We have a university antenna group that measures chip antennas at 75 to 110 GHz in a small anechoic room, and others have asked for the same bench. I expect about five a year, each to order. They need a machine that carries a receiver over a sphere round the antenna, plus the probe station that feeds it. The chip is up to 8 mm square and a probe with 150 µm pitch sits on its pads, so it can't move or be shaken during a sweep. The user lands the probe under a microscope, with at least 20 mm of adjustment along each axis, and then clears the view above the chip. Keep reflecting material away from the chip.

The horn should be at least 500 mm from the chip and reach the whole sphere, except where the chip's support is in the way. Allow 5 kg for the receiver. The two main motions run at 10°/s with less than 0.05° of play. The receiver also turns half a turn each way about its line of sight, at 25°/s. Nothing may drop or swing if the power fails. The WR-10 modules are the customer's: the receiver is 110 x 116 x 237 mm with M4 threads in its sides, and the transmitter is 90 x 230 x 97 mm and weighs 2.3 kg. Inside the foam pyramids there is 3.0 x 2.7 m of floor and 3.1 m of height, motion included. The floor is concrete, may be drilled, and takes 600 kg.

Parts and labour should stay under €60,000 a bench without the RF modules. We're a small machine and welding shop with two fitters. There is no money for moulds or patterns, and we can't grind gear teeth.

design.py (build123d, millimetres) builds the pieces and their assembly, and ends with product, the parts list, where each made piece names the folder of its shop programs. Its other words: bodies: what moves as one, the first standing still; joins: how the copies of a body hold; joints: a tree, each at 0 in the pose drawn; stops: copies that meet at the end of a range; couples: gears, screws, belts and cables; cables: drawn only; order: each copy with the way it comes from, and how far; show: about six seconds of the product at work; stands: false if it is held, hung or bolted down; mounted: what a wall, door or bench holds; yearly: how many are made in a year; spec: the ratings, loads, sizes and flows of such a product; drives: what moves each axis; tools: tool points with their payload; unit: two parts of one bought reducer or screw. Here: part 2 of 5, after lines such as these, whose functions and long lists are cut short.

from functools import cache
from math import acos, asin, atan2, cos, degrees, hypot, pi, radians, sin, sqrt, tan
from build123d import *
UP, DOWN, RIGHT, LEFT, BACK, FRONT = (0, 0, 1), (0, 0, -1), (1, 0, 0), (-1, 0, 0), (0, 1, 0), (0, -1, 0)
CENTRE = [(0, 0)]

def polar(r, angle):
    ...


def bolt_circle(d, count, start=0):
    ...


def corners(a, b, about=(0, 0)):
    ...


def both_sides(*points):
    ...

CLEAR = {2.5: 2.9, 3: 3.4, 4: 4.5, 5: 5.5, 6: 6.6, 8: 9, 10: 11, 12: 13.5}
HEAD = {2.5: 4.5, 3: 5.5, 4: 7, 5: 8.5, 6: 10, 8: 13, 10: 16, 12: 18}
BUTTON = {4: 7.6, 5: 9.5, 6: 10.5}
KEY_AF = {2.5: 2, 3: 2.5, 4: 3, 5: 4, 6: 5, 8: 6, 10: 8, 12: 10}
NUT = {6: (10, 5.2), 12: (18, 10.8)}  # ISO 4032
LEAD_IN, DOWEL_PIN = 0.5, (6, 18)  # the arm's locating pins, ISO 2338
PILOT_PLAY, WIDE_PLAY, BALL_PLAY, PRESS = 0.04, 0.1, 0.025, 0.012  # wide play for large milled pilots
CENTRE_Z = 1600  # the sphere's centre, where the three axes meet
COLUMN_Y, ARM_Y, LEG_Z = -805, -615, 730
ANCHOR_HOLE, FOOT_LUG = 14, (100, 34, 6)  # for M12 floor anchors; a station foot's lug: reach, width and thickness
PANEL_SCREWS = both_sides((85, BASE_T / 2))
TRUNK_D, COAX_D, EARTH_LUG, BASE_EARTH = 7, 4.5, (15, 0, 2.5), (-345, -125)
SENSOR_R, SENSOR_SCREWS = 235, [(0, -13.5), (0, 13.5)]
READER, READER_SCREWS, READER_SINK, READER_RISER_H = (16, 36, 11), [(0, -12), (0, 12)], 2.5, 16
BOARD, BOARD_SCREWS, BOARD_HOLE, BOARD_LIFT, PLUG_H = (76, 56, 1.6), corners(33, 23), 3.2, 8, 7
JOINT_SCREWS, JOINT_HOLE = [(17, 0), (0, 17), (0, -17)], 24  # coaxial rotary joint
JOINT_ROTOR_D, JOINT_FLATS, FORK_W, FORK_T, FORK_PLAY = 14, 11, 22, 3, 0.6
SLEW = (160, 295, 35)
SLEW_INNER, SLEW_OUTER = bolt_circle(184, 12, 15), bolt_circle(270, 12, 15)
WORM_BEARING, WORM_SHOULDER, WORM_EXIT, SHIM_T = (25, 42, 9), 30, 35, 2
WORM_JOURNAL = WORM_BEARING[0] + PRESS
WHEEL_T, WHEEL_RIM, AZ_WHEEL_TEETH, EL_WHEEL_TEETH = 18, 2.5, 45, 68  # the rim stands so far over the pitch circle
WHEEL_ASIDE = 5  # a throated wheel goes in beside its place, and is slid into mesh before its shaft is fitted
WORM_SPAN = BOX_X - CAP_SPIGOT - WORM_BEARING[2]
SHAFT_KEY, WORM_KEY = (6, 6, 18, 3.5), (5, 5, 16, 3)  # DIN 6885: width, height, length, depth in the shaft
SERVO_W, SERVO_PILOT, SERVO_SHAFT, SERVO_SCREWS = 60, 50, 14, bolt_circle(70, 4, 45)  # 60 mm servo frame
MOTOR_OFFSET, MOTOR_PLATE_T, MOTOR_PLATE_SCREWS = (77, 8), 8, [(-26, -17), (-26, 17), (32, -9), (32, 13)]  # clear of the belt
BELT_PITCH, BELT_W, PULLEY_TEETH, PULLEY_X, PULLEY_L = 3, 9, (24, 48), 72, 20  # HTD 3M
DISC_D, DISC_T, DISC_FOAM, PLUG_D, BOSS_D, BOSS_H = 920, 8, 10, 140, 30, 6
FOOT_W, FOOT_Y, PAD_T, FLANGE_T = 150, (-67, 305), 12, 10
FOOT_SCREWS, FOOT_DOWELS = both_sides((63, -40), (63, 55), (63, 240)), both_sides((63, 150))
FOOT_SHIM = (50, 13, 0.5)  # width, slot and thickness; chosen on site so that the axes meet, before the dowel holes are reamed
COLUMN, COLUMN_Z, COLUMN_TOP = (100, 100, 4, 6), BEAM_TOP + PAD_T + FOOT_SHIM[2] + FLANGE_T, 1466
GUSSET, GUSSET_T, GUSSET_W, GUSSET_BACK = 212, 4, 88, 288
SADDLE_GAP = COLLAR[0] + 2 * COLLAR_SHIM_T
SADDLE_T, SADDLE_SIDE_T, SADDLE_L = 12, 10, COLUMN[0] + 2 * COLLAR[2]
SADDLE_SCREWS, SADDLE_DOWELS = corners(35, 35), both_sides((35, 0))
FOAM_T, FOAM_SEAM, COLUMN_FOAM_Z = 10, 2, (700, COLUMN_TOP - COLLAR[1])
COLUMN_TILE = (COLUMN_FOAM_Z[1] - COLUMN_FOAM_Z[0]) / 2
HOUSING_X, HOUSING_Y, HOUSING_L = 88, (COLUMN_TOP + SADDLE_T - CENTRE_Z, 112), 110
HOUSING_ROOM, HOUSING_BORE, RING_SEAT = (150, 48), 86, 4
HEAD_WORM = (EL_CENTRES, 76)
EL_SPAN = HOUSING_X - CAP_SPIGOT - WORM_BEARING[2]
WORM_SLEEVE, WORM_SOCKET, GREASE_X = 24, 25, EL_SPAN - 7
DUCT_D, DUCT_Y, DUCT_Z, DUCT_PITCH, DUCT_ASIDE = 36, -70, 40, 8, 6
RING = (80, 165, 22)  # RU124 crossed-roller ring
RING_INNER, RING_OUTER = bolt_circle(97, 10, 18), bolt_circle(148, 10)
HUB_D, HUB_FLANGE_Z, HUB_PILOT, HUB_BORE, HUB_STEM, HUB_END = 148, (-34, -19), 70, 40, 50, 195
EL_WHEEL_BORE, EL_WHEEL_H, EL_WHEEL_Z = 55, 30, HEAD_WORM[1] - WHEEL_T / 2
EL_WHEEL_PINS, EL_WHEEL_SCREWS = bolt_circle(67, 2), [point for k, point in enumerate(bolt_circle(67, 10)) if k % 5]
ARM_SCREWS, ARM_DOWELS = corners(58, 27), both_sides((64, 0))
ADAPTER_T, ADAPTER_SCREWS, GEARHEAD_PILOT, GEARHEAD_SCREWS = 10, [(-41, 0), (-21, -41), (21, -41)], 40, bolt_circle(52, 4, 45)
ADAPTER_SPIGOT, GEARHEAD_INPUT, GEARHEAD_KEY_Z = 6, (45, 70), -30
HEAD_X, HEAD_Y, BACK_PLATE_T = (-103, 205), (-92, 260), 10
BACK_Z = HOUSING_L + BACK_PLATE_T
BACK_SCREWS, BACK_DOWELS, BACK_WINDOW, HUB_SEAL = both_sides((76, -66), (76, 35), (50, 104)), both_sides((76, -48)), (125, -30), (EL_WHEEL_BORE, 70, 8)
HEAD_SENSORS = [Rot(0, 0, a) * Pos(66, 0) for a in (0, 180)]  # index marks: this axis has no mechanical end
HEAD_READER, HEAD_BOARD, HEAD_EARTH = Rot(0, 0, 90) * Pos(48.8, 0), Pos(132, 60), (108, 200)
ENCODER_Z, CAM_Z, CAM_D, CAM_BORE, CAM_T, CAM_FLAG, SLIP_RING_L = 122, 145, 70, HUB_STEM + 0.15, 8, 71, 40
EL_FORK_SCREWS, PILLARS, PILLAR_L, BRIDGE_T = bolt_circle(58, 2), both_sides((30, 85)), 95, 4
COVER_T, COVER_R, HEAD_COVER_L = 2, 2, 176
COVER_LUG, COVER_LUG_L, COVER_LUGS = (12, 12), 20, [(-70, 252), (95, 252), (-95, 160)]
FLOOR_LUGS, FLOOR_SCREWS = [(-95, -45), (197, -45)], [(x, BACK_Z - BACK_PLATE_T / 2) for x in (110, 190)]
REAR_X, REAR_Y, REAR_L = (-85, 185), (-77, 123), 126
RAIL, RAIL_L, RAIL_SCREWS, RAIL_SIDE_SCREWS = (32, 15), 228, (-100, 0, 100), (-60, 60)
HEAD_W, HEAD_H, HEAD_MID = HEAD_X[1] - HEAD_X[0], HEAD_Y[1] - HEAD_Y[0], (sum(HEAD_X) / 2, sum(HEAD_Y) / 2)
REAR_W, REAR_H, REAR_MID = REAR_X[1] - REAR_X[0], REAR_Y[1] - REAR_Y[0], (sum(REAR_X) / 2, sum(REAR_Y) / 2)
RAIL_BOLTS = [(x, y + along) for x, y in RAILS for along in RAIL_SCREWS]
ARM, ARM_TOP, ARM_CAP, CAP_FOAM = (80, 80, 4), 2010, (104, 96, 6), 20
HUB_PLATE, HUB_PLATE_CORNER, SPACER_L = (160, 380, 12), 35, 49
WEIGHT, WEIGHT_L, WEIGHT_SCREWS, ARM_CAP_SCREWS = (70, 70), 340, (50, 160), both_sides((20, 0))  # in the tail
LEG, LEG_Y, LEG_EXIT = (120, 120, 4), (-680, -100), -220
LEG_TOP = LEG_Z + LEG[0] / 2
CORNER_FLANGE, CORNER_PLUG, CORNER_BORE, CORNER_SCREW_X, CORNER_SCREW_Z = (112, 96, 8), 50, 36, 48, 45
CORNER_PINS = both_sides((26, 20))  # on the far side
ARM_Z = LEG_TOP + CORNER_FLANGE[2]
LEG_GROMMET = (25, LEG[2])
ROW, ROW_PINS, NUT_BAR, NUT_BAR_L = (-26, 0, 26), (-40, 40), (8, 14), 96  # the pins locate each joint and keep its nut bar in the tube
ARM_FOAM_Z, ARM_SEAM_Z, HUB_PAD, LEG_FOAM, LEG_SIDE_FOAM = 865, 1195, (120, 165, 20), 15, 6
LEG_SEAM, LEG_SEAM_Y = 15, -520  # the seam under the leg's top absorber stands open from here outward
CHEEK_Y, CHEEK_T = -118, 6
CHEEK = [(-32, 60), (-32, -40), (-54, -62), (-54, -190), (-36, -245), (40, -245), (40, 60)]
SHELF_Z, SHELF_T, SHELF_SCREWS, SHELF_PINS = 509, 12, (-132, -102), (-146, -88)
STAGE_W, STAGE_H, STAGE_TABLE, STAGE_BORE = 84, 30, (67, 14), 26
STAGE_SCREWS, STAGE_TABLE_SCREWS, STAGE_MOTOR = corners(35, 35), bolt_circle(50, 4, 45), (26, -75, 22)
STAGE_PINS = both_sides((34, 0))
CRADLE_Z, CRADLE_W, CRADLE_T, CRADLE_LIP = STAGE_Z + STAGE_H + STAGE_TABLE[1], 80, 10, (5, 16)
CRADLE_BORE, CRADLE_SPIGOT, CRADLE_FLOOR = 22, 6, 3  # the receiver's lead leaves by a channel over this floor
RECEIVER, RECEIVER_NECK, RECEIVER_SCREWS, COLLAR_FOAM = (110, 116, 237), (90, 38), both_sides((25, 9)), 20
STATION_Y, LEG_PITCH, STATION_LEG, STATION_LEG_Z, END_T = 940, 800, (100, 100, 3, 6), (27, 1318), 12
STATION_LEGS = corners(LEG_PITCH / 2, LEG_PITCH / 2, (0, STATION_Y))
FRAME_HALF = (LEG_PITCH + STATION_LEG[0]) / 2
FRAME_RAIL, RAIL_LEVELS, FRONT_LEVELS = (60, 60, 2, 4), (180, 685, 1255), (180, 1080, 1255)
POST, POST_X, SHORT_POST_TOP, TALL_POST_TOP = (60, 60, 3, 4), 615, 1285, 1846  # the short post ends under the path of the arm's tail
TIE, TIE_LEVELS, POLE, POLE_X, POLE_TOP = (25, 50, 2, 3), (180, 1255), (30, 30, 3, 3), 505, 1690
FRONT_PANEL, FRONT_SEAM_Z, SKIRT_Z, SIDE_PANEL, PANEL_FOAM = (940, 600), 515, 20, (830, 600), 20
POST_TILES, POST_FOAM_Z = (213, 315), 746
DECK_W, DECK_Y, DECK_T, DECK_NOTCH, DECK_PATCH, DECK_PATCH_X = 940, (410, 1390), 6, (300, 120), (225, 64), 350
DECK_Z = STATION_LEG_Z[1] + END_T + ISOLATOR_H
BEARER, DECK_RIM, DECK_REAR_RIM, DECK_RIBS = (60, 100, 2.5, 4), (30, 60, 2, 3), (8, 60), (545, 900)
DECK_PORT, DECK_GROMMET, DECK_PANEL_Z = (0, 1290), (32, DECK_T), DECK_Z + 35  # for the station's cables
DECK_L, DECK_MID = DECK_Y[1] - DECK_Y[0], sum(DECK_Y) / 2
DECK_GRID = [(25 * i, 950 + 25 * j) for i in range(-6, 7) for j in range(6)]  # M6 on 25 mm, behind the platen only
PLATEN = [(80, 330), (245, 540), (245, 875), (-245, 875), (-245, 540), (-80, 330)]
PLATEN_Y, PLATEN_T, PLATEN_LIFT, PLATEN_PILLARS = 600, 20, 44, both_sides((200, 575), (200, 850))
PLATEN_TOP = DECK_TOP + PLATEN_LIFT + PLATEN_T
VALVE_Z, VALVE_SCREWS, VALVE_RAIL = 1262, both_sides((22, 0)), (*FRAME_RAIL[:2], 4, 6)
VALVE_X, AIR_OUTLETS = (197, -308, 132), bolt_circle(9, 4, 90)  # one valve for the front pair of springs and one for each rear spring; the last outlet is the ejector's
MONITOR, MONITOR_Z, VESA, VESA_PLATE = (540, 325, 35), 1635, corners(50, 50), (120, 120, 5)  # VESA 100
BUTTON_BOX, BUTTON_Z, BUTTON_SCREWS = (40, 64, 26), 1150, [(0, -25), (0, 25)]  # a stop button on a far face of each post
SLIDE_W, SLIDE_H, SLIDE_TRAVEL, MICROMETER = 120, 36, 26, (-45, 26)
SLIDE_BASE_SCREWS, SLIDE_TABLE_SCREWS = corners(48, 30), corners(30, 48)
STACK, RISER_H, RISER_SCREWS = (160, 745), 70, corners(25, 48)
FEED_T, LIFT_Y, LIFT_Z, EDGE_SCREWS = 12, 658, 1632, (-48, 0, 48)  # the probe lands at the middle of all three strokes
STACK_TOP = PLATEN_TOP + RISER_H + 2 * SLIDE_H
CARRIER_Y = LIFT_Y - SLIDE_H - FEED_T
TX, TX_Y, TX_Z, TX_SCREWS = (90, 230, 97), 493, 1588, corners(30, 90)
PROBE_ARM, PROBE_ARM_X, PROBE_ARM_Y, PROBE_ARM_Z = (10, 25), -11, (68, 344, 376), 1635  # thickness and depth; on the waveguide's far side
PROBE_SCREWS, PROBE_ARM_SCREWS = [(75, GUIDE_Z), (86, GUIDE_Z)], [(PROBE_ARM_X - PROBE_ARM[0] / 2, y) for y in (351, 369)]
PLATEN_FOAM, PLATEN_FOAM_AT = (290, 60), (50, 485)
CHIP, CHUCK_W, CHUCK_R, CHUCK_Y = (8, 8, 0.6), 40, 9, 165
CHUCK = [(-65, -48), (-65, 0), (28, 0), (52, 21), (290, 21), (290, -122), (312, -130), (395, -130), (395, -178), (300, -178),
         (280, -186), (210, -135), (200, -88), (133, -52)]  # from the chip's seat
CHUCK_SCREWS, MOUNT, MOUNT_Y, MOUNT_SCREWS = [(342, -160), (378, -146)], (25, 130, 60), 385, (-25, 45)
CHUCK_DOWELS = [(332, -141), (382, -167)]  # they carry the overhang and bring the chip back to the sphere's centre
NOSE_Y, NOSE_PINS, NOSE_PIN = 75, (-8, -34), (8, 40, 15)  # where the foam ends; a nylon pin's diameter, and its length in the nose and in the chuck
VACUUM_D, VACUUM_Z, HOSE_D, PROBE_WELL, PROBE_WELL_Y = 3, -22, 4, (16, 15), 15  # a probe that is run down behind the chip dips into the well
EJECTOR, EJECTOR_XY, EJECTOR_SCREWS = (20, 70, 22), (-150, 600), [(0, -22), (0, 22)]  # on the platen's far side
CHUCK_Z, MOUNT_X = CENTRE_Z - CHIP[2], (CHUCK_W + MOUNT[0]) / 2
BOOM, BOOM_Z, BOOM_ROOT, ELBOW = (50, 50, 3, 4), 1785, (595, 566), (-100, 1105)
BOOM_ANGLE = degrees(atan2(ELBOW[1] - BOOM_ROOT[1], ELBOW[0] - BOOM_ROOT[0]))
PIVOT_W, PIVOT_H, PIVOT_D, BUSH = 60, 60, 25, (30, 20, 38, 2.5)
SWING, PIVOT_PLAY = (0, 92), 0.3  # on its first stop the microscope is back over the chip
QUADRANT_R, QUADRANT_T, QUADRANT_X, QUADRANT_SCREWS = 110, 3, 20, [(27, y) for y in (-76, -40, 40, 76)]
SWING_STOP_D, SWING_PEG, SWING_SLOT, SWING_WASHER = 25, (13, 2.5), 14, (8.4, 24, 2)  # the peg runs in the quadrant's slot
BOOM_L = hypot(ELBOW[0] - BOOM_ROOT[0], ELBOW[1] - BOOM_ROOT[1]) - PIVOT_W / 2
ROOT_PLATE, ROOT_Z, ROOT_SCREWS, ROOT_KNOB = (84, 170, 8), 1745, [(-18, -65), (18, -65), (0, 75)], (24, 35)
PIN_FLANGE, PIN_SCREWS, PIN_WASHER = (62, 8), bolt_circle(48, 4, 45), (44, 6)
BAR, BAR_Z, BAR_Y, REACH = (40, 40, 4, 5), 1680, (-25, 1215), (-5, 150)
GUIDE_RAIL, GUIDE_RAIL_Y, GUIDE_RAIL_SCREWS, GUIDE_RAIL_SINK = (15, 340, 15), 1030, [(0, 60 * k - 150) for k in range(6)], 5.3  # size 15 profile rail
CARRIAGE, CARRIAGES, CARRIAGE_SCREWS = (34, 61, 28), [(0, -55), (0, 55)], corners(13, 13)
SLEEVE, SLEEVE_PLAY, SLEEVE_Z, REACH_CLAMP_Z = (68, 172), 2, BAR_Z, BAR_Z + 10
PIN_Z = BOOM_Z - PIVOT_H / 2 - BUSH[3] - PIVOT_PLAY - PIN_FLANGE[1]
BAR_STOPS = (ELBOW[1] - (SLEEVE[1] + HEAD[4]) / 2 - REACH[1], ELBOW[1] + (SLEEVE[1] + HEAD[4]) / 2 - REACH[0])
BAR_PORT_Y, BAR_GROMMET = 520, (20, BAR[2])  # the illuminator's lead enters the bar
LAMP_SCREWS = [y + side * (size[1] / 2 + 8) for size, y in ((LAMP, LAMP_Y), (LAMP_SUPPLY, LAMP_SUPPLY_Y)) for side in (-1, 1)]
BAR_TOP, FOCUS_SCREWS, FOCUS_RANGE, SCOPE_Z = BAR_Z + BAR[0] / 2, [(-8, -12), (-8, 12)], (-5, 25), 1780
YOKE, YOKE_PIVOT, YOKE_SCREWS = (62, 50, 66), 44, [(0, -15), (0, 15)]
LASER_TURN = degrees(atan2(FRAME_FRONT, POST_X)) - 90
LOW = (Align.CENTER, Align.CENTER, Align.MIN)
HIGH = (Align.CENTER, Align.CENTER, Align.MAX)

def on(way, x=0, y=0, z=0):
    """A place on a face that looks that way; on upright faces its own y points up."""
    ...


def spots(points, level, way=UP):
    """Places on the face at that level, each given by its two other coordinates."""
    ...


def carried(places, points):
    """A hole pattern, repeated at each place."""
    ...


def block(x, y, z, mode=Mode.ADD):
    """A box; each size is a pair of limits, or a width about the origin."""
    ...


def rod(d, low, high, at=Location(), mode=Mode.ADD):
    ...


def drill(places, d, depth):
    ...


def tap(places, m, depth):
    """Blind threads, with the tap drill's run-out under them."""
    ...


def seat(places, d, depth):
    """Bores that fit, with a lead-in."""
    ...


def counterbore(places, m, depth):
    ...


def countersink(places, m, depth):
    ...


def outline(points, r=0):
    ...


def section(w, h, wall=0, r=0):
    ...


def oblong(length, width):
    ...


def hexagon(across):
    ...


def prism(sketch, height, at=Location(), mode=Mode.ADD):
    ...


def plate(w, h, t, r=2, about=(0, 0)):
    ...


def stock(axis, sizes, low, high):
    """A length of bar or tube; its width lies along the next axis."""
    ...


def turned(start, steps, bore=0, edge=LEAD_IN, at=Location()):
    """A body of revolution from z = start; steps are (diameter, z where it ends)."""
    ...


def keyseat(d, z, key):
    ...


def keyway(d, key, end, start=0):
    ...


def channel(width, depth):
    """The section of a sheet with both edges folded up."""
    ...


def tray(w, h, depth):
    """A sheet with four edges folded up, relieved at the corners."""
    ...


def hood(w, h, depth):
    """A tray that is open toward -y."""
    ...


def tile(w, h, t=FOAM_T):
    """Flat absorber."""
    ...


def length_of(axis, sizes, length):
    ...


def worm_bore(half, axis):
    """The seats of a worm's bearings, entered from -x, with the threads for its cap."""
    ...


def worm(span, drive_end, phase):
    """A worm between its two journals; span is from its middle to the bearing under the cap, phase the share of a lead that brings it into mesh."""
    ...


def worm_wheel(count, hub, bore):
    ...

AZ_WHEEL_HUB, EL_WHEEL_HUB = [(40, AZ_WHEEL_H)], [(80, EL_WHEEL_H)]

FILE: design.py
# ======== Head and elevation drive
@cache
def make_head_housing():
    low, high = HOUSING_Y
    foot = SADDLE_GAP / 2 + SADDLE_SIDE_T
    with BuildPart() as p:
        prism(outline([(foot, low), (HOUSING_X, HEAD_Y[0]), (HOUSING_X, high), (-HOUSING_X, high), (-HOUSING_X, HEAD_Y[0]), (-foot, low)], 3), HOUSING_L)
        seat(spots(CENTRE, 0, DOWN), RING[1] + PILOT_PLAY, RING_SEAT)
        drill(spots(CENTRE, RING_SEAT, DOWN), 130, 2)
        drill(spots([(0, -WHEEL_ASIDE / 2)], HOUSING_L), *HOUSING_ROOM)
        drill(spots(CENTRE, HOUSING_L), HOUSING_BORE, HOUSING_L)
        worm_bore(HOUSING_X, HEAD_WORM)
        drill(spots([(GREASE_X, HEAD_WORM[1])], high, BACK), 10, 18)  # for grease
        drill(spots([(0, DUCT_Z)], low, FRONT), DUCT_D, DUCT_Y - low + 20)
        drill(spots([(DUCT_Y, DUCT_Z)], HOUSING_X, RIGHT), DUCT_D - 4, HOUSING_X)
        tap(spots(RING_OUTER, RING_SEAT, DOWN), 5, 10)
        tap(spots(BACK_SCREWS, HOUSING_L), 6, 12)
        tap(spots(carried([Pos(*HEAD_WORM)], ADAPTER_SCREWS), HOUSING_X, RIGHT), 6, 12)
        tap(spots(carried([Pos(0, HOUSING_L / 2)], SADDLE_SCREWS), low, FRONT), 8, 16)
        seat(spots(BACK_DOWELS, HOUSING_L) + spots(carried([Pos(0, HOUSING_L / 2)], SADDLE_DOWELS), low, FRONT), 8, 12)
    return p.part


@cache
def make_elevation_hub():
    front, rear = HUB_FLANGE_Z
    with BuildPart() as p:
        turned(front - 3, [(HUB_PILOT - PILOT_PLAY, front), (HUB_D, rear), (112, RING_SEAT - RING[2]), (RING[0] - 0.02, RING_SEAT), (RING[0] - 2, EL_WHEEL_Z),
                           (EL_WHEEL_BORE - 0.02, ENCODER_Z), (HUB_STEM - PILOT_PLAY, HUB_END)], HUB_BORE)
        tap(spots(EL_WHEEL_SCREWS, EL_WHEEL_Z), 5, 12)
        seat(spots(EL_WHEEL_PINS, EL_WHEEL_Z), DOWEL_PIN[0], DOWEL_PIN[1] / 2 + 2)
        counterbore(spots(RING_INNER, front, DOWN), 5, rear - front + 1)
        drill(spots(ARM_SCREWS, front, DOWN), 8, rear - front)
        seat(spots(ARM_DOWELS, front, DOWN), 8, rear - front)
    return p.part


@cache
def make_elevation_wheel():
    """It is screwed and dowelled to the hub's shoulder, so that the arm's reversing weight finds no play."""
    with BuildPart() as p:
        worm_wheel(EL_WHEEL_TEETH, EL_WHEEL_HUB, EL_WHEEL_BORE)
        drill(spots(EL_WHEEL_SCREWS, EL_WHEEL_H), CLEAR[5], EL_WHEEL_H)
        seat(spots(EL_WHEEL_PINS, 0, DOWN), DOWEL_PIN[0], EL_WHEEL_H)
    return p.part


@cache
def make_elevation_worm():
    end = EL_SPAN + WORM_BEARING[2]
    with BuildPart() as p:
        worm(EL_SPAN, [(WORM_JOURNAL, WORM_SPAN + WORM_BEARING[2] + 1), (WORM_SLEEVE, end)], 0.5)
        seat(spots(CENTRE, end), SERVO_SHAFT, WORM_SOCKET)
        keyway(SERVO_SHAFT, WORM_KEY, end, end - WORM_SOCKET)
    return p.part


@cache
def make_gearhead_adapter():
    with BuildPart() as p:
        plate(80, 80, ADAPTER_T, 4, (-10, -10))
        turned(-ADAPTER_SPIGOT, [(WORM_EXIT - PILOT_PLAY, 1)])
        seat(spots(CENTRE, ADAPTER_T), GEARHEAD_PILOT, 3.5)
        drill(spots(CENTRE, ADAPTER_T), 20, ADAPTER_T + ADAPTER_SPIGOT)
        counterbore(spots(GEARHEAD_SCREWS, 0, DOWN), 5, ADAPTER_T)
        drill(spots(ADAPTER_SCREWS, ADAPTER_T), CLEAR[6], ADAPTER_T)
    return p.part


@cache
def make_back_plate():
    t = BACK_PLATE_T
    small = carried(HEAD_SENSORS, SENSOR_SCREWS) + carried([HEAD_READER], READER_SCREWS) + carried([HEAD_BOARD], BOARD_SCREWS)
    with BuildPart() as p:
        plate(HEAD_W, HEAD_H, t, about=HEAD_MID)
        seat(spots(CENTRE, t), HUB_SEAL[1], t)
        for points, d in (([BACK_WINDOW], 40), (BACK_SCREWS, CLEAR[6]), (BACK_DOWELS, 8), (COVER_LUGS, CLEAR[4]), (PILLARS + RAIL_BOLTS, 5), (small, 3)):
            drill(spots(points, t), d, t)
        tap(spots([HEAD_EARTH], 0, DOWN), 4, 6)
        tap(spots([(x, t / 2) for x, _ in FLOOR_SCREWS], HEAD_Y[0], FRONT), 4, 10)
    return p.part


@cache
def make_limit_cam():
    with BuildPart() as p:
        rod(CAM_D, 0, CAM_T)
        plate(CAM_FLAG, 16, CAM_T, about=(CAM_FLAG / 2, 0))
        seat(spots(CENTRE, 0, DOWN), CAM_BORE, CAM_T)
        drill(spots([(0, CAM_T / 2)], -CAM_D / 2, FRONT), 4, CAM_D / 4)
    return p.part


@cache
def make_elevation_fork():
    """It turns the rotary joint's rotor loosely, by its flats."""
    with BuildPart() as p:
        prism(oblong(2 * EL_FORK_SCREWS[0][0] + 12, FORK_W), FORK_T)
        with BuildSketch():
            Circle(JOINT_ROTOR_D / 2 + 0.5)
            Rectangle(FORK_W, JOINT_FLATS + FORK_PLAY, mode=Mode.INTERSECT)
        extrude(amount=FORK_T, mode=Mode.SUBTRACT)
        drill(spots(EL_FORK_SCREWS, FORK_T), CLEAR[3], FORK_T)
    return p.part


@cache
def make_joint_bridge():
    with BuildPart() as p:
        prism(outline([(26, -26), (40, 95), (-40, 95), (-26, -26)], 8), BRIDGE_T)
        for points, d in ((CENTRE, JOINT_HOLE), (PILLARS, CLEAR[5]), ([(-x, y) for x, y in JOINT_SCREWS], 3)):
            drill(spots(points, BRIDGE_T), d, BRIDGE_T)
    return p.part


@cache
def make_limit_board():
    with BuildPart() as p:
        plate(*BOARD, 0)
        drill(spots(BOARD_SCREWS, BOARD[2]), BOARD_HOLE, BOARD[2])
    return p.part


def hub_slot(t, at=Location()):
    prism(oblong(HUB_D + 8 + HEAD_H, HUB_D + 8), t, at * Pos(0, -HEAD_H / 2) * Rot(0, 0, 90), Mode.SUBTRACT)


@cache
def make_head_cover():
    """It lifts off over the motor with the arm in place."""
    with BuildPart() as p:
        hood(HEAD_W, HEAD_H, HEAD_COVER_L)
        hub_slot(COVER_T, Pos(*HEAD_MID).inverse())
    return p.part


@cache
def make_head_floor():
    (left, right), front, inner = HEAD_X, HOUSING_L - HEAD_COVER_L, HOUSING_X + 2
    with BuildPart() as p:
        prism(outline([(left, front), (right, front), (right, BACK_Z), (inner, BACK_Z), (inner, -2), (left, -2)], 2), COVER_T)
        drill(spots(FLOOR_LUGS + FLOOR_SCREWS, COVER_T), 5, COVER_T)
    return p.part


@cache
def make_cover_lug():
    with BuildPart() as p:
        stock("Z", COVER_LUG, -COVER_LUG_L, 0)
        tap(spots(CENTRE, 0), 4, 12)
    return p.part


@cache
def make_rear_cover():
    with BuildPart() as p:
        tray(REAR_W, REAR_H, REAR_L)
        drill(spots([(y, REAR_L - RAIL[0] / 2) for y in RAIL_SIDE_SCREWS], REAR_W / 2, RIGHT), CLEAR[4], REAR_W)
    return p.part


@cache
def make_cover_rail():
    with BuildPart() as p:
        stock("Y", RAIL, -RAIL_L / 2, RAIL_L / 2)
        drill(spots([(0, y) for y in RAIL_SCREWS], RAIL[0] / 2), CLEAR[5], RAIL[0])
        drill(spots([(y, 0) for y in RAIL_SIDE_SCREWS], RAIL[1] / 2, RIGHT), 4, RAIL[1])
    return p.part


# ======== Swing arm
@cache
def make_arm_spacer():
    with BuildPart() as p:
        turned(0, [(HUB_D, SPACER_L)], HUB_PILOT)
        drill(spots(ARM_SCREWS, SPACER_L), CLEAR[8], SPACER_L)
        seat(spots(ARM_DOWELS, SPACER_L) + spots(ARM_DOWELS, 0, DOWN), 8, 12)
    return p.part


@cache
def make_hub_plate():
    t = HUB_PLATE[2]
    with BuildPart() as p:
        Box(*HUB_PLATE, align=LOW)
        chamfer(p.edges().filter_by(Axis.Z), HUB_PLATE_CORNER)
        for points, d in ((CENTRE, HUB_BORE), (ARM_SCREWS, CLEAR[8]), (ARM_DOWELS, 8)):
            drill(spots(points, t), d, t)
    return p.part


@cache
def make_radial_beam():
    w, top = ARM[0], ARM_TOP - CENTRE_Z
    with BuildPart() as p:
        stock("Z", ARM, ARM_Z - CENTRE_Z, top)
        drill(spots(CENTRE, -w / 2, FRONT), HUB_BORE, w)
        drill(spots([(0, top - z) for z in WEIGHT_SCREWS], -w / 2, FRONT), CLEAR[8], ARM[2])
        drill(spots([(y, LEG_TOP + CORNER_SCREW_Z - CENTRE_Z) for y in ROW], w / 2, RIGHT), CLEAR[6], w)
        seat(spots(carried([Pos(0, LEG_TOP - CENTRE_Z)], CORNER_PINS), -w / 2, LEFT), DOWEL_PIN[0], ARM[2])
    return p.part


WEIGHT_Y = ARM[2] + (WEIGHT[1] - ARM[1]) / 2  # it lies against the beam's rear wall


@cache
def make_counterweight():
    with BuildPart() as p:
        stock("Z", WEIGHT, -WEIGHT_L, 0)
        tap(spots([(0, -z) for z in WEIGHT_SCREWS], -WEIGHT[1] / 2, FRONT), 8, 18)
        tap(spots(ARM_CAP_SCREWS, 0), 6, 12)
    return p.part


@cache
def make_arm_cap():
    with BuildPart() as p:
        plate(*ARM_CAP, about=(0, FOAM_T / 2))
        countersink(spots(ARM_CAP_SCREWS, ARM_CAP[2]), 6, ARM_CAP[2])
    return p.part


@cache
def make_corner_block():
    plug, t = ARM[0] - 2 * ARM[2] - 0.3, CORNER_FLANGE[2]
    with BuildPart() as p:
        plate(*CORNER_FLANGE, 4)
        plate(plug, plug, t + CORNER_PLUG, 4)
        drill(spots(CENTRE, t + CORNER_PLUG), CORNER_BORE, t + CORNER_PLUG)
        drill(spots(both_sides(*[(CORNER_SCREW_X, y) for y in ROW]), t), CLEAR[6], t)
        seat(spots(both_sides(*[(CORNER_SCREW_X, y) for y in ROW_PINS]), 0, DOWN), DOWEL_PIN[0], t)
        seat(spots(CORNER_PINS, -plug / 2, LEFT), DOWEL_PIN[0], DOWEL_PIN[1] - 2)
        for way in (LEFT, RIGHT):
            tap(spots([(y, CORNER_SCREW_Z) for y in ROW], way[0] * plug / 2, way), 6, 10)
    return p.part


@cache
def make_cross_leg():
    half, wall = LEG[0] / 2, LEG[2]
    with BuildPart() as p:
        stock("Y", LEG, LEG_Y[0] - ARM_Y, LEG_Y[1] - ARM_Y)
        drill(spots(CENTRE, half), CORNER_BORE, wall)
        drill(spots(both_sides(*[(CORNER_SCREW_X, y) for y in ROW]), half), CLEAR[6], wall)
        drill(spots([(0, LEG_EXIT - ARM_Y)], -half, DOWN), *LEG_GROMMET)
        drill(spots([(CHEEK_Y - ARM_Y, z) for z in ROW], half, RIGHT), CLEAR[6], 2 * half)
        seat(spots(both_sides(*[(CORNER_SCREW_X, y) for y in ROW_PINS]), half), DOWEL_PIN[0], wall)
        for way in (LEFT, RIGHT):
            seat(spots([(CHEEK_Y - ARM_Y, z) for z in ROW_PINS], way[0] * half, way), DOWEL_PIN[0], wall)
    return p.part


@cache
def make_nut_bar():
    with BuildPart() as p:
        stock("Y", NUT_BAR, -NUT_BAR_L / 2, NUT_BAR_L / 2)
        drill(spots([(0, y) for y in ROW], NUT_BAR[0] / 2), 6, NUT_BAR[0])
        seat(spots([(0, y) for y in ROW_PINS], NUT_BAR[0] / 2), DOWEL_PIN[0], NUT_BAR[0])
    return p.part


@cache
def make_end_cheek():
    shelf = SHELF_Z + SHELF_T / 2 - LEG_Z
    with BuildPart() as p:
        prism(outline(CHEEK, 6), CHEEK_T)
        drill(spots([(0, z) for z in ROW], CHEEK_T), CLEAR[6], CHEEK_T)
        drill(spots([(y - CHEEK_Y, shelf) for y in SHELF_SCREWS], CHEEK_T), CLEAR[5], CHEEK_T)
        seat(spots([(0, z) for z in ROW_PINS] + [(y - CHEEK_Y, shelf) for y in SHELF_PINS], CHEEK_T), DOWEL_PIN[0], CHEEK_T)
    return p.part


@cache
def make_stage_shelf():
    wide, narrow = LEG[1] / 2, STAGE_W / 2
    side = [(wide, -155), (wide, -78), (narrow, -50), (narrow, narrow)]
    with BuildPart() as p:
        prism(outline(side + [(-x, y) for x, y in side[::-1]], 4), SHELF_T)
        for points, d in ((CENTRE, JOINT_HOLE), (STAGE_SCREWS, 4), (carried([Rot(0, 0, 90)], JOINT_SCREWS), 3)):
            drill(spots(points, SHELF_T), d, SHELF_T)
        for way in (LEFT, RIGHT):
            tap(spots([(y, SHELF_T / 2) for y in SHELF_SCREWS], way[0] * wide, way), 5, 12)
            seat(spots([(y, SHELF_T / 2) for y in SHELF_PINS], way[0] * wide, way), DOWEL_PIN[0], DOWEL_PIN[1] - CHEEK_T + 2)
        seat(spots(STAGE_PINS, SHELF_T), DOWEL_PIN[0], SHELF_T)
    return p.part


@cache
def make_receiver_cradle():
    length, top = RECEIVER[1] + 2 * CRADLE_LIP[0], CRADLE_T + CRADLE_LIP[1]
    with BuildPart() as p:
        plate(CRADLE_W, length, top)
        block(CRADLE_W, RECEIVER[1] + 0.1, (CRADLE_T, top), Mode.SUBTRACT)
        turned(-CRADLE_SPIGOT, [(STAGE_BORE - PILOT_PLAY, 1)])
        drill(spots(CENTRE, CRADLE_T), CRADLE_BORE, CRADLE_T + CRADLE_SPIGOT)
        prism(oblong(CRADLE_W + CRADLE_BORE + 1, CRADLE_BORE + 1), CRADLE_T, Pos(-CRADLE_W / 2, 0, CRADLE_FLOOR), Mode.SUBTRACT)
        counterbore(spots(STAGE_TABLE_SCREWS, CRADLE_T), 4, CRADLE_T)
        drill(spots([(x, z + CRADLE_T) for x, z in RECEIVER_SCREWS], length / 2, BACK), CLEAR[4], length)
    return p.part


@cache
def make_drive_sleeve():
    """It reaches through the stage to turn the last rotary joint"""
    with BuildPart() as p:
        turned(-38, [(CRADLE_BORE - 0.2, 1)], JOINT_ROTOR_D + 1, edge=0.4)
        for side in (-1, 1):
            with Locations((0, side * (JOINT_FLATS / 2 + 1.7), -38)):
                Box(12, 3, 8, align=LOW)
    return p.part


# ======== Absorber on the scanner
@cache
def make_disc_absorber():
    with BuildPart() as p:
        turned(0, [(DISC_D, DISC_FOAM)], PLUG_D, edge=0)
    return p.part


@cache
def make_disc_plug():
    with BuildPart() as p:
        rod(PLUG_D - 2, 0, DISC_FOAM)
    return p.part


@cache
def make_gusset_absorber():
    return tile(COLUMN[0], GUSSET_BACK - 12)


@cache
def make_column_side_absorber():
    return tile(COLUMN[1], COLUMN_TILE - FOAM_SEAM)


@cache
def make_column_front_absorber():
    return tile(COLUMN[0] + 2 * FOAM_T, COLUMN_FOAM_Z[1] - COLUMN_Z - GUSSET)


@cache
def make_head_side_absorber():
    return tile(HEAD_COVER_L + BACK_PLATE_T, HEAD_H)


@cache
def make_head_top_absorber():
    return tile(HEAD_W + 2 * FOAM_T, HEAD_COVER_L + BACK_PLATE_T + FOAM_T)


@cache
def make_head_front_absorber():
    with BuildPart() as p:
        plate(HEAD_W + 2 * FOAM_T, HEAD_H, FOAM_T, 0, HEAD_MID)
        hub_slot(FOAM_T)
    return p.part


@cache
def make_beam_side_absorber():
    return tile(ARM[1], ARM_TOP - ARM_SEAM_Z)


@cache
def make_corner_side_absorber():
    return tile(ARM[1], ARM_SEAM_Z - ARM_FOAM_Z - FOAM_SEAM)


@cache
def make_beam_front_absorber():
    return tile(ARM[0] + 2 * FOAM_T, ARM_TOP - LEG_TOP - LEG_FOAM)


@cache
def make_hub_absorber():
    return tile(*HUB_PAD)


@cache
def make_cap_absorber():
    return tile(ARM_CAP[0] + 6, ARM_CAP[1] + 4, CAP_FOAM)


def leg_strip():
    block(LEG[1] + 2 * LEG_SIDE_FOAM, (LEG_Y[0] - ARM_Y, LEG_Y[1] - ARM_Y), (0, LEG_FOAM))


@cache
def make_leg_top_absorber():
    with BuildPart() as p:
        leg_strip()
        block(CORNER_FLANGE[0] + 1, CORNER_FLANGE[1] + 1, (0, LEG_FOAM), Mode.SUBTRACT)
    return p.part


LEG_FOAM_END = CHEEK_Y + min(y for y, _ in CHEEK) - 1


@cache
def make_leg_under_absorber():
    with BuildPart() as p:
        block(LEG[1] + 2 * LEG_SIDE_FOAM, (LEG_Y[0] - ARM_Y, LEG_FOAM_END - ARM_Y), (0, LEG_FOAM))
        drill(spots([(0, LEG_EXIT - ARM_Y)], LEG_FOAM), LEG_GROMMET[0] + 6, LEG_FOAM)
    return p.part


@cache
def make_leg_side_absorber():
    with BuildPart() as p:
        block((LEG_Y[0] - ARM_Y, LEG_FOAM_END - ARM_Y), LEG[0], (0, LEG_SIDE_FOAM))
        block((LEG_SEAM_Y - ARM_Y, LEG_FOAM_END - ARM_Y), (LEG[0] / 2 - LEG_SEAM, LEG[0] / 2), (0, LEG_SIDE_FOAM), Mode.SUBTRACT)
    return p.part


@cache
def make_horn_absorber():
    with BuildPart() as p:
        plate(RECEIVER[0], RECEIVER[0], COLLAR_FOAM, 0)
        drill(spots(CENTRE, COLLAR_FOAM), 24, COLLAR_FOAM)
    return p.part


# ======== Probe station: frame and deck
@cache
def make_station_leg():
    return length_of("Z", STATION_LEG, STATION_LEG_Z[1] - STATION_LEG_Z[0])


def end_plate(sizes, points, m):
    with BuildPart() as p:
        plate(*sizes[:2], END_T, sizes[3])
        drill(spots(points, END_T), m, END_T)
    return p.part


@cache
def make_leg_end():
    return end_plate(STATION_LEG, CENTRE, 12)


@cache
def make_post_end():
    return end_plate(POST, CENTRE, 12)


@cache
def make_post_cap():
    return end_plate(POST, carried([Rot(0, 0, LASER_TURN)], YOKE_SCREWS), 4)


@cache
def make_frame_rail():
    return length_of("X", FRAME_RAIL, LEG_PITCH - STATION_LEG[0])


def valve_rail(places):
    half = (LEG_PITCH - STATION_LEG[0]) / 2
    with BuildPart() as p:
        stock("X", VALVE_RAIL, -half, half)
        drill(spots(carried([Pos(x, VALVE_Z - RAIL_LEVELS[2]) for x in places], VALVE_SCREWS), -VALVE_RAIL[0] / 2, FRONT), 4, VALVE_RAIL[2])
    return p.part


@cache
def make_valve_rail():
    return valve_rail(VALVE_X[:1])


@cache
def make_rear_valve_rail():
    return valve_rail(VALVE_X[1:])


def post(top, way):
    half = (top - STATION_LEG_Z[0]) / 2
    with BuildPart() as p:
        stock("Z", POST, -half, half)
        drill(spots(carried([Pos(0, BUTTON_Z - top + half)], BUTTON_SCREWS), sum(way) * POST[1] / 2, way), 4, POST[2])
    return p.part


@cache
def make_short_post():
    return post(SHORT_POST_TOP, LEFT)


@cache
def make_tall_post():
    return post(TALL_POST_TOP, BACK)


@cache
def make_post_tie():
    return length_of("X", TIE, POST_X - POST[0] / 2 - FRAME_HALF)


@cache
def make_pole_tie():
    return length_of("X", TIE, POLE_X - POLE[0] / 2 - FRAME_HALF)


POLE_Z = TIE_LEVELS[0] - TIE[1]


@cache
def make_monitor_pole():
    return length_of("Z", POLE, POLE_TOP - POLE_Z)


@cache
def make_monitor_plate():
    with BuildPart() as p:
        plate(*VESA_PLATE, 6)
        drill(spots(VESA, VESA_PLATE[2]), CLEAR[4], VESA_PLATE[2])
    return p.part


@cache
def make_deck_plate():
    with BuildPart() as p:
        plate(DECK_W, DECK_L, DECK_T)
        block(DECK_NOTCH[0], (-DECK_L / 2, DECK_NOTCH[1] - DECK_L / 2), (0, DECK_T), Mode.SUBTRACT)
        drill(spots(carried([Pos(0, -DECK_MID)], PLATEN_PILLARS + DECK_GRID), DECK_T), 6, DECK_T)
        drill(spots(carried([Pos(0, -DECK_MID)], [DECK_PORT]), DECK_T), *DECK_GROMMET)
    return p.part


BEARER_X = (DECK_W - BEARER[1]) / 2


@cache
def make_deck_bearer():
    with BuildPart() as p:
        stock("Y", BEARER, -DECK_L / 2, DECK_L / 2)
        pegs = both_sides(*[(BEARER_X - x, y - DECK_MID) for x, y in STATION_LEGS if x > 0])
        drill(spots(pegs, -BEARER[0] / 2, DOWN), CLEAR[12], BEARER[2])
    return p.part


@cache
def make_deck_rib():
    return length_of("X", DECK_RIM, DECK_W - 2 * BEARER[1])


@cache
def make_deck_rear_rim():
    half = DECK_W / 2 - BEARER[1]
    with BuildPart() as p:
        stock("X", DECK_REAR_RIM, -half, half)
        drill(spots([(x, DECK_PANEL_Z - DECK_Z - DECK_RIM[1] / 2) for x, _ in PANEL_SCREWS], DECK_REAR_RIM[0] / 2, BACK), 5, DECK_REAR_RIM[0])
    return p.part


@cache
def make_deck_front_rim():
    return length_of("X", DECK_RIM, (DECK_W - DECK_NOTCH[0]) / 2 - BEARER[1])


@cache
def make_deck_notch_rim():
    return length_of("X", DECK_RIM, DECK_NOTCH[1] - DECK_RIM[0])


@cache
def make_front_absorber():
    return tile(*FRONT_PANEL, PANEL_FOAM)


@cache
def make_skirt_absorber():
    return tile(FRONT_PANEL[0], FRONT_SEAM_Z - SKIRT_Z - FOAM_SEAM, PANEL_FOAM)


@cache
def make_deck_absorber():
    return tile(*DECK_PATCH)


@cache
def make_side_absorber():
    return tile(*SIDE_PANEL, PANEL_FOAM)


@cache
def make_short_post_absorber():
    return tile(POST[0] + FOAM_T, POST_TILES[0] - 3)


@cache
def make_long_post_absorber():
    return tile(POST[0] + FOAM_T, POST_TILES[1] - 3)


# ======== Probe station: platen, feed and chuck
@cache
def make_platen_pillar():
    with BuildPart() as p:
        turned(0, [(28, PLATEN_LIFT)], CLEAR[6])
    return p.part


@cache
def make_platen():
    own = [Pos(0, -PLATEN_Y)]
    with BuildPart() as p:
        prism(outline(carried(own, PLATEN), 15), PLATEN_T)
        drill(spots(carried(own, PLATEN_PILLARS + carried([Pos(*STACK)], RISER_SCREWS) + [(MOUNT_X, MOUNT_Y + y) for y in MOUNT_SCREWS]), PLATEN_T), CLEAR[6], PLATEN_T)
        tap(spots(carried(own, carried([Pos(*EJECTOR_XY)], EJECTOR_SCREWS)), PLATEN_T), 4, 10)
    return p.part


@cache
def make_platen_absorber():
    return tile(*PLATEN_FOAM, PANEL_FOAM)


@cache
def make_slide_riser():
    with BuildPart() as p:
        plate(SLIDE_W, SLIDE_W, RISER_H, 4)
        drill(spots(CENTRE, RISER_H), 80, RISER_H)
        tap(spots(carried([Rot(0, 0, 90)], SLIDE_BASE_SCREWS), RISER_H), 5, 12)
        tap(spots(RISER_SCREWS, 0, DOWN), 6, 12)
    return p.part


LIFT_REACH = STACK[1] - LIFT_Y - FEED_T


@cache
def make_lift_foot():
    with BuildPart() as p:
        plate(SLIDE_W, SLIDE_W / 2 + LIFT_REACH, FEED_T, about=(0, (SLIDE_W / 2 - LIFT_REACH) / 2))
        drill(spots(SLIDE_TABLE_SCREWS, FEED_T), CLEAR[5], FEED_T)
        tap(spots([(x, FEED_T / 2) for x in EDGE_SCREWS], -LIFT_REACH, FRONT), 5, 12)
    return p.part


@cache
def make_lift_plate():
    with BuildPart() as p:
        plate(SLIDE_W, SLIDE_W, FEED_T)
        drill(spots(carried([Rot(0, 0, 90)], SLIDE_BASE_SCREWS), FEED_T), 5, FEED_T)
        counterbore(spots([(x, STACK_TOP + FEED_T / 2 - LIFT_Z) for x in EDGE_SCREWS], FEED_T), 5, FEED_T)
    return p.part

@cache
def make_carrier_plate():
    with BuildPart() as p:
        plate(SLIDE_W, SLIDE_W, FEED_T)
        drill(spots(carried([Rot(0, 0, 90)], SLIDE_TABLE_SCREWS), FEED_T), CLEAR[5], FEED_T)
        counterbore(spots([(x, TX_Z - FEED_T / 2 - LIFT_Z) for x in EDGE_SCREWS], 0, DOWN), 5, FEED_T)
    return p.part


@cache
def make_module_shelf():
    half, front, rear, right = TX[0] / 2, PROBE_ARM_Y[1] - TX_Y, CARRIER_Y - TX_Y, STACK[0] + SLIDE_W / 2
    with BuildPart() as p:
        prism(outline([(-half, front), (0, front), (half, -TX[1] / 2), (right, rear - 30), (right, rear), (-half, rear)], 4), FEED_T)
        drill(spots(TX_SCREWS + carried([Pos(0, -TX_Y)], PROBE_ARM_SCREWS), FEED_T), CLEAR[5], FEED_T)
        tap(spots([(STACK[0] + x, FEED_T / 2) for x in EDGE_SCREWS], rear, BACK), 5, 12)
    return p.part


@cache
def make_probe_arm():
    """It carries the probe, so that the waveguide bears no load."""
    (t, depth), (tip, foot, heel), under = PROBE_ARM, PROBE_ARM_Y, PROBE_ARM_Z - TX_Z
    with BuildPart() as p:
        prism(outline([(tip, under), (foot, under), (foot, 0), (heel, 0), (heel, under + depth), (tip, under + depth)], 2), t)
        drill(spots(carried([Pos(0, -TX_Z)], PROBE_SCREWS), t), CLEAR[3], t)
        tap(spots([(y, t / 2) for _, y in PROBE_ARM_SCREWS], 0, FRONT), 5, 12)
    return p.part


def chuck_side(cut_away):
    """The chuck's outline on one side of the nose's joint."""
    prism(outline(carried([Pos(-CHUCK_Y, 0)], CHUCK), CHUCK_R), CHUCK_W)
    split(bisect_by=Plane(on(cut_away, NOSE_Y - CHUCK_Y)), keep=Keep.BOTTOM)
    return spots([(z, CHUCK_W / 2) for z in NOSE_PINS], NOSE_Y - CHUCK_Y, cut_away)


@cache
def make_antenna_chuck():
    """A plastic cantilever that tapers toward the chip."""
    own = [Pos(-CHUCK_Y, 0)]
    with BuildPart() as p:
        seat(chuck_side(LEFT), NOSE_PIN[0], NOSE_PIN[2] + 1)
        tap(spots(carried(own, CHUCK_SCREWS), CHUCK_W), 8, 22)
        seat(spots(carried(own, CHUCK_DOWELS), CHUCK_W), 8, 12)
    return p.part


@cache
def make_chuck_nose():
    """Rigid PMI foam of permittivity 1.07, through which the antenna radiates as through air; vacuum holds the chip on it with 0.5 N."""
    with BuildPart() as p:
        seat(chuck_side(RIGHT), NOSE_PIN[0] + 0.2, NOSE_PIN[1] + 1)
        drill(spots([(PROBE_WELL_Y - CHUCK_Y, CHUCK_W / 2)], 0, BACK), *PROBE_WELL)
        drill(spots([(-CHUCK_Y, CHUCK_W / 2)], 0, BACK), VACUUM_D, -VACUUM_Z)
        drill(spots([(-CHUCK_Y, VACUUM_Z)], 0, DOWN), HOSE_D, CHUCK_W / 2 + HOSE_D)  # the hose is glued in
    return p.part


@cache
def make_chuck_mount():
    w, length, h = MOUNT
    with BuildPart() as p:
        stock("Y", (h, w), -length / 2, length / 2)
        middle = PLATEN_TOP - PLATEN_T - h / 2
        drill(spots([(y - MOUNT_Y, CHUCK_Z + z - middle) for y, z in CHUCK_SCREWS], w / 2, RIGHT), CLEAR[8], w)
        seat(spots([(y - MOUNT_Y, CHUCK_Z + z - middle) for y, z in CHUCK_DOWELS], -w / 2, LEFT), 8, 12)
        tap(spots([(0, y) for y in MOUNT_SCREWS], h / 2), 6, 12)
    return p.part


# ======== Microscope boom
def root_plate(hole):
    with BuildPart() as p:
        plate(*ROOT_PLATE)
        drill(spots([*ROOT_SCREWS, ROOT_KNOB], ROOT_PLATE[2]), hole, ROOT_PLATE[2])
    return p.part


@cache
def make_boom_lug():
    return root_plate(CLEAR[8])


@cache
def make_boom_root():
    return root_plate(8)


@cache
def make_boom():
    with BuildPart() as p:
        stock("X", BOOM, -BOOM[0], BOOM_L)
        split(bisect_by=Plane.YZ.rotated((0, 0, 180 - BOOM_ANGLE)), keep=Keep.TOP)
    return p.part


@cache
def make_pivot_block():
    with BuildPart() as p:
        plate(PIVOT_W, PIVOT_W, PIVOT_H, 3)
        seat(spots(CENTRE, PIVOT_H) + spots(CENTRE, 0, DOWN), BUSH[0], PIVOT_H)
    return p.part


@cache
def make_swing_stop():
    """Under the boom. The clamp screw draws the quadrant against its shoulder, which holds 25 N at the lens."""
    h = BOOM_Z - BOOM[1] / 2 - PIN_Z - QUADRANT_T
    with BuildPart() as p:
        turned(0, [(SWING_STOP_D, h), (SWING_PEG[0], h + SWING_PEG[1])], 8, edge=0)
    return p.part


@cache
def make_swing_quadrant():
    short = degrees((SWING_SLOT - SWING_PEG[0]) / 2 / QUADRANT_R)
    with BuildPart() as p:
        with BuildSketch():
            Circle(QUADRANT_R + SWING_SLOT + 2)
            split(bisect_by=Plane.YZ.offset(QUADRANT_X))
            Circle(PIN_FLANGE[0] / 2 + 1, mode=Mode.SUBTRACT)
            fillet(vertices(), 3)
            with BuildLine(mode=Mode.PRIVATE) as path:
                CenterArc((0, 0), QUADRANT_R, BOOM_ANGLE - 180 + SWING[0] + short, SWING[1] - SWING[0] - 2 * short)
            SlotArc(path.wire(), SWING_SLOT, mode=Mode.SUBTRACT)
        extrude(amount=QUADRANT_T)
        drill(spots(QUADRANT_SCREWS, QUADRANT_T), CLEAR[5], QUADRANT_T)
    return p.part


PIN_L = PIN_FLANGE[1] + PIVOT_H + 2 * BUSH[3] + PIVOT_PLAY


@cache
def make_pivot_pin():
    with BuildPart() as p:
        turned(0, [PIN_FLANGE, (PIVOT_D - 0.05, PIN_L)])
        countersink(spots(PIN_SCREWS, PIN_FLANGE[1]), 5, PIN_FLANGE[1])
        tap(spots(CENTRE, PIN_L), 8, 16)
    return p.part


@cache
def make_pivot_cap():
    with BuildPart() as p:
        turned(0, [PIN_WASHER], CLEAR[8])
    return p.part


@cache
def make_guide_sleeve():
    """The bar hangs in it from two ball carriages, clear of its walls."""
    height = PIN_Z - SLEEVE_Z
    with BuildPart() as p:
        plate(*SLEEVE, height, 3)
        block(BAR[0] + SLEEVE_PLAY, SLEEVE[1], (0, BAR_TOP + CARRIAGE[2] - SLEEVE_Z), Mode.SUBTRACT)
        tap(spots(PIN_SCREWS + QUADRANT_SCREWS, height), 5, 10)
        counterbore(spots(carried(spots(CARRIAGES, 0), CARRIAGE_SCREWS), height), 4, height)
        drill(spots([(0, REACH_CLAMP_Z - SLEEVE_Z)], -SLEEVE[0] / 2, LEFT), 8, SLEEVE[0] / 2)
    return p.part


@cache
def make_microscope_bar():
    half = BAR[0] / 2
    with BuildPart() as p:
        stock("Y", BAR, *BAR_Y)
        drill(spots(FOCUS_SCREWS, half), CLEAR[5], BAR[2])
        drill(spots(FOCUS_SCREWS, -half, DOWN), HEAD[5] + 1.5, BAR[2])  # the heads pass, and clamp the top wall alone
        drill(spots([(0, y) for y in LAMP_SCREWS] + carried([Pos(0, GUIDE_RAIL_Y)], GUIDE_RAIL_SCREWS), half), 4, BAR[2])
        drill(spots([(y, REACH_CLAMP_Z - BAR_Z) for y in BAR_STOPS], -half, LEFT), 4, BAR[2])
        drill(spots([(0, BAR_PORT_Y)], half), *BAR_GROMMET)
    return p.part


@cache
def make_laser_yoke():
    with BuildPart() as p:
        extrude(Plane.XZ * channel(YOKE[0], YOKE[2]), YOKE[1] / 2, both=True)
        drill(spots(YOKE_SCREWS, COVER_T), CLEAR[4], COVER_T)
        drill(spots([(0, YOKE_PIVOT)], YOKE[0] / 2, RIGHT), CLEAR[5], YOKE[0])
    return p.part


# ======== Standard parts
def socket(m, top, depth):
    prism(hexagon(KEY_AF[m]), depth, Pos(0, 0, top - depth), Mode.SUBTRACT)


@cache
def make_cap_screw(m, length):
    with BuildPart() as p:
        turned(-length, [(m, 0), (HEAD[m], m)], edge=0)
        socket(m, m, m / 2)
    return p.part


@cache
def make_button_screw(m, length):
    with BuildPart() as p:
        rod(m, -length, 0)
        Cone(BUTTON[m] / 2, 0.55 * m, 0.55 * m, align=LOW)
        socket(m - 1, 0.55 * m, 0.4 * m)
    return p.part


@cache
def make_flat_screw(m, length):
    with BuildPart() as p:
        rod(m, -length, 0)
        Cone(m / 2, 1.12 * m, 0.62 * m, align=HIGH)
        socket(min(m - 1, 6), 0, 0.4 * m)
    return p.part


@cache
def make_set_screw(m, length):
    with BuildPart() as p:
        rod(m, -length, 0)
        prism(hexagon(m / 2), 2, Pos(0, 0, -2), Mode.SUBTRACT)
    return p.part


@cache
def make_hand_screw(m, length, knob):
    with BuildPart() as p:
        turned(-length, [(m, 0), (2 * m, m), (knob, 2.5 * m)])
    return p.part


@cache
def make_nut(m):
    across, height = NUT[m]
    with BuildPart() as p:
        prism(hexagon(across), height)
        drill(spots(CENTRE, height), m, height)
    return p.part


@cache
def make_dowel(length, d=8):
    with BuildPart() as p:
        turned(0, [(d, length)], edge=0.6)
    return p.part


@cache
def make_key(key):
    with BuildPart() as p:
        prism(oblong(key[2], key[0]), key[1])
    return p.part


@cache
def make_ring(bore, d, width):
    """A buffer, a lip seal or an encoder's scale."""
    with BuildPart() as p:
        turned(0, [(d, width)], bore, edge=0.4)
    return p.part


@cache
def make_race(sizes, shoulder, outer):
    bore, d, width = sizes
    track = shoulder + 2 * BALL_PLAY if outer else shoulder
    with BuildPart() as p:
        turned(0, [(d if outer else track, width)], track if outer else bore, edge=0.3)
        with Locations((0, 0, width / 2)):
            Torus(track / 2, 1 if outer else 1 + 2 * BALL_PLAY, mode=Mode.ADD if outer else Mode.SUBTRACT)
    return p.part


@cache
def make_washer(bore, d, t):
    with BuildPart() as p:
        turned(0, [(d, t)], bore, edge=0)
    return p.part


@cache
def make_foot_shim():
    """It is pushed in from the side, round a screw."""
    w, slot, t = FOOT_SHIM
    outside = FOOT_W / 2 - FOOT_SCREWS[1][0]
    with BuildPart() as p:
        plate(w, w, t, about=(outside - w / 2, 0))
        prism(oblong(w + slot, slot), t, Pos(-w / 2, 0), Mode.SUBTRACT)
    return p.part


@cache
def make_earth_lug():
    with BuildPart() as p:
        prism(oblong(16, 8), 1, Pos(4, 0))
        rod(4, 8, EARTH_LUG[0], on(RIGHT, z=EARTH_LUG[2]))
        drill(spots(CENTRE, 1), 4.3, 1)
    return p.part


@cache
def make_cable_grip(hole, wall, pitch, aside=0):
    """A slit rubber plug that holds the power, coaxial and trunk cables."""
    with BuildPart() as p:
        turned(-wall, [(hole + 0.4, 0), (hole + 4, 2)], edge=0.6)
        for side, d in ((-1, TRUNK_D), (0, COAX_D), (1, TRUNK_D)):
            drill(spots([(side * pitch, aside)], 2), d, wall + 2)
    return p.part


@cache
def make_standoff(m, length, across):
    with BuildPart() as p:
        prism(hexagon(across), length)
        rod(m, -m - 3, 0)
        drill(spots(CENTRE, length), m, 2 * m)
    return p.part


@cache
def make_levelling_foot(lug):
    reach, width, t = FOOT_LUG
    with BuildPart() as p:
        turned(0, [(60, t + 1), (22, 12), (12, 52)])
        if lug:
            prism(oblong(reach + width, width), t, Pos(reach / 2, 0))
            drill(spots([(reach, 0)], t), ANCHOR_HOLE, t)
    return p.part


@cache
def make_grommet(hole, wall):
    with BuildPart() as p:
        turned(-wall - 2, [(hole + 2, -wall), (hole, 0), (hole + 4, 2)], hole - 4, edge=0.4)
    return p.part


@cache
def make_bush():
    with BuildPart() as p:
        turned(-BUSH[1], [(BUSH[0], 0), BUSH[2:]], PIVOT_D)
    return p.part


# ======== Bought units of the scanner
def roller_ring(sizes, outer, screws, m):
    bore, d, width = sizes
    middle = (bore + d) / 2
    with BuildPart() as p:
        if outer:
            turned(0, [(d, width)], middle + 0.1)
            counterbore(spots(screws, width), m, width)
        else:
            turned(0, [(middle, width)], bore)
            drill(spots(screws, width), m, width)
    return p.part


@cache
def make_slewing_ring(outer):
    return roller_ring(SLEW, outer, SLEW_OUTER if outer else SLEW_INNER, 10)


@cache
def make_elevation_ring(outer):
    return roller_ring(RING, outer, RING_OUTER if outer else RING_INNER, 5)


@cache
def make_servo(length):
    """A 60 mm servo with its encoder; the long one has a brake. Its two plugs stand on +y."""
    with BuildPart() as p:
        prism(section(SERVO_W, SERVO_W, r=3), length, Pos(0, 0, -length))
        with Locations(*spots(corners(26, 26), -7)):
            Box(13, 13, length, align=HIGH, mode=Mode.SUBTRACT)
        rod(SERVO_PILOT - 0.02, 0, 3)
        drill(spots(SERVO_SCREWS, 0), CLEAR[5], 7)
        drill(spots(CENTRE, 3), SERVO_SHAFT + 0.1, 14)
        drill(spots(CENTRE, -10), 30.2, 50)
        for z in (-30, 12 - length):
            block(20, (SERVO_W / 2, SERVO_W / 2 + 12), (z - 9, z + 9))
    return p.part


@cache
def make_servo_rotor():
    with BuildPart() as p:
        turned(-59.9, [(30, -10.1), (SERVO_SHAFT, 30)])
        block((SERVO_SHAFT / 2 - 1, SERVO_SHAFT), SERVO_SHAFT, (8, 30), Mode.SUBTRACT)
    return p.part


def pulley_d(count):
    return count * BELT_PITCH / pi - 0.76


@cache
def make_pulley(count):
    d = pulley_d(count)
    with BuildPart() as p:
        rod(d, 1, BELT_W + 2)
        drill(spots(bolt_circle(d - 0.6, count), BELT_W + 2), 1.8, BELT_W + 1)
        rod(d + 5, 0, 1)
        rod(d + 5, BELT_W + 2, BELT_W + 3)
        rod(26, BELT_W + 3, PULLEY_L)
        seat(spots(CENTRE, 0, DOWN), SERVO_SHAFT, PULLEY_L)
        drill(spots([(0, PULLEY_L - 4)], 13, RIGHT), 4, 13)
        if count == PULLEY_TEETH[1]:
            keyway(SERVO_SHAFT, WORM_KEY, PULLEY_L)
    return p.part


@cache
def make_belt():
    span = hypot(*MOTOR_OFFSET)
    small, large = (pulley_d(count) / 2 for count in PULLEY_TEETH)
    leave = degrees(acos((large - small) / span))
    with BuildPart() as p:
        with BuildSketch():
            for back, mode in ((1.3, Mode.ADD), (0, Mode.SUBTRACT)):
                (ax, ay), (bx, by) = polar(large + back, leave), polar(small + back, leave)
                with BuildLine():
                    ThreePointArc((ax, ay), (-large - back, 0), (ax, -ay))
                    Line((ax, -ay), (span + bx, -by))
                    ThreePointArc((span + bx, -by), (span + small + back, 0), (span + bx, by))
                    Line((span + bx, by), (ax, ay))
                make_face(mode=mode)
        extrude(amount=BELT_W)
    return p.part


GEARHEAD_FLANGE, GEARHEAD_SET_SCREW = on(BACK, 0, *GEARHEAD_INPUT), on(RIGHT, 13, 0, -19)


@cache
def make_gearhead():
    with BuildPart() as p:
        turned(-3, [(GEARHEAD_PILOT - 0.02, 0), (SERVO_W - 1, 42)])
        block(SERVO_W, (-SERVO_W / 2, GEARHEAD_INPUT[0]), (GEARHEAD_INPUT[1] - SERVO_W / 2, GEARHEAD_INPUT[1] + SERVO_W / 2))
        drill(spots(CENTRE, -3, DOWN), 17.1, 86)
        rod(30.1, 14.95, 30.05, mode=Mode.SUBTRACT)
        drill([GEARHEAD_FLANGE * on(RIGHT, SERVO_W / 2, 0, -19)], 8, SERVO_W / 2)
        drill(spots(GEARHEAD_SCREWS, 0, DOWN), 5, 10)
        seat([GEARHEAD_FLANGE], SERVO_PILOT, 3.5)
        drill([GEARHEAD_FLANGE], 26.1, 36)
        drill([GEARHEAD_FLANGE * Pos(*point) for point in SERVO_SCREWS], 5, 12)
    return p.part


@cache
def make_gearhead_output():
    with BuildPart() as p:
        turned(-40, [(SERVO_SHAFT - 0.02, -5), (17, 15), (30, 30), (17, 82.9)])
        keyseat(SERVO_SHAFT, GEARHEAD_KEY_Z, WORM_KEY)
    return p.part


@cache
def make_gearhead_input():
    """The hub that takes the motor's shaft."""
    with BuildPart() as p:
        turned(-35.9, [(26, -6)], SERVO_SHAFT)
        drill([GEARHEAD_SET_SCREW], 5, 13)
    return p.part


@cache
def make_rotary_joint():
    with BuildPart() as p:
        turned(-14, [(12, 0), (42, 3), (22, 16)], edge=0.3)
        rod(6.3, 0, 15, on(LEFT, z=-9))
        drill(spots(CENTRE, 16), 10.1, 12)
        drill(spots(CENTRE, 10), 16.1, 6)
        drill(spots(JOINT_SCREWS, 3), CLEAR[3], 3)
    return p.part


@cache
def make_rotary_joint_rotor():
    with BuildPart() as p:
        turned(4.05, [(16, 9.95), (10, 16.2), (JOINT_ROTOR_D, 30), (6.3, 38)], edge=0.3)
        for y in ((-JOINT_ROTOR_D, -JOINT_FLATS / 2), (JOINT_FLATS / 2, JOINT_ROTOR_D)):
            block(JOINT_ROTOR_D, y, (16, 30), Mode.SUBTRACT)
    return p.part
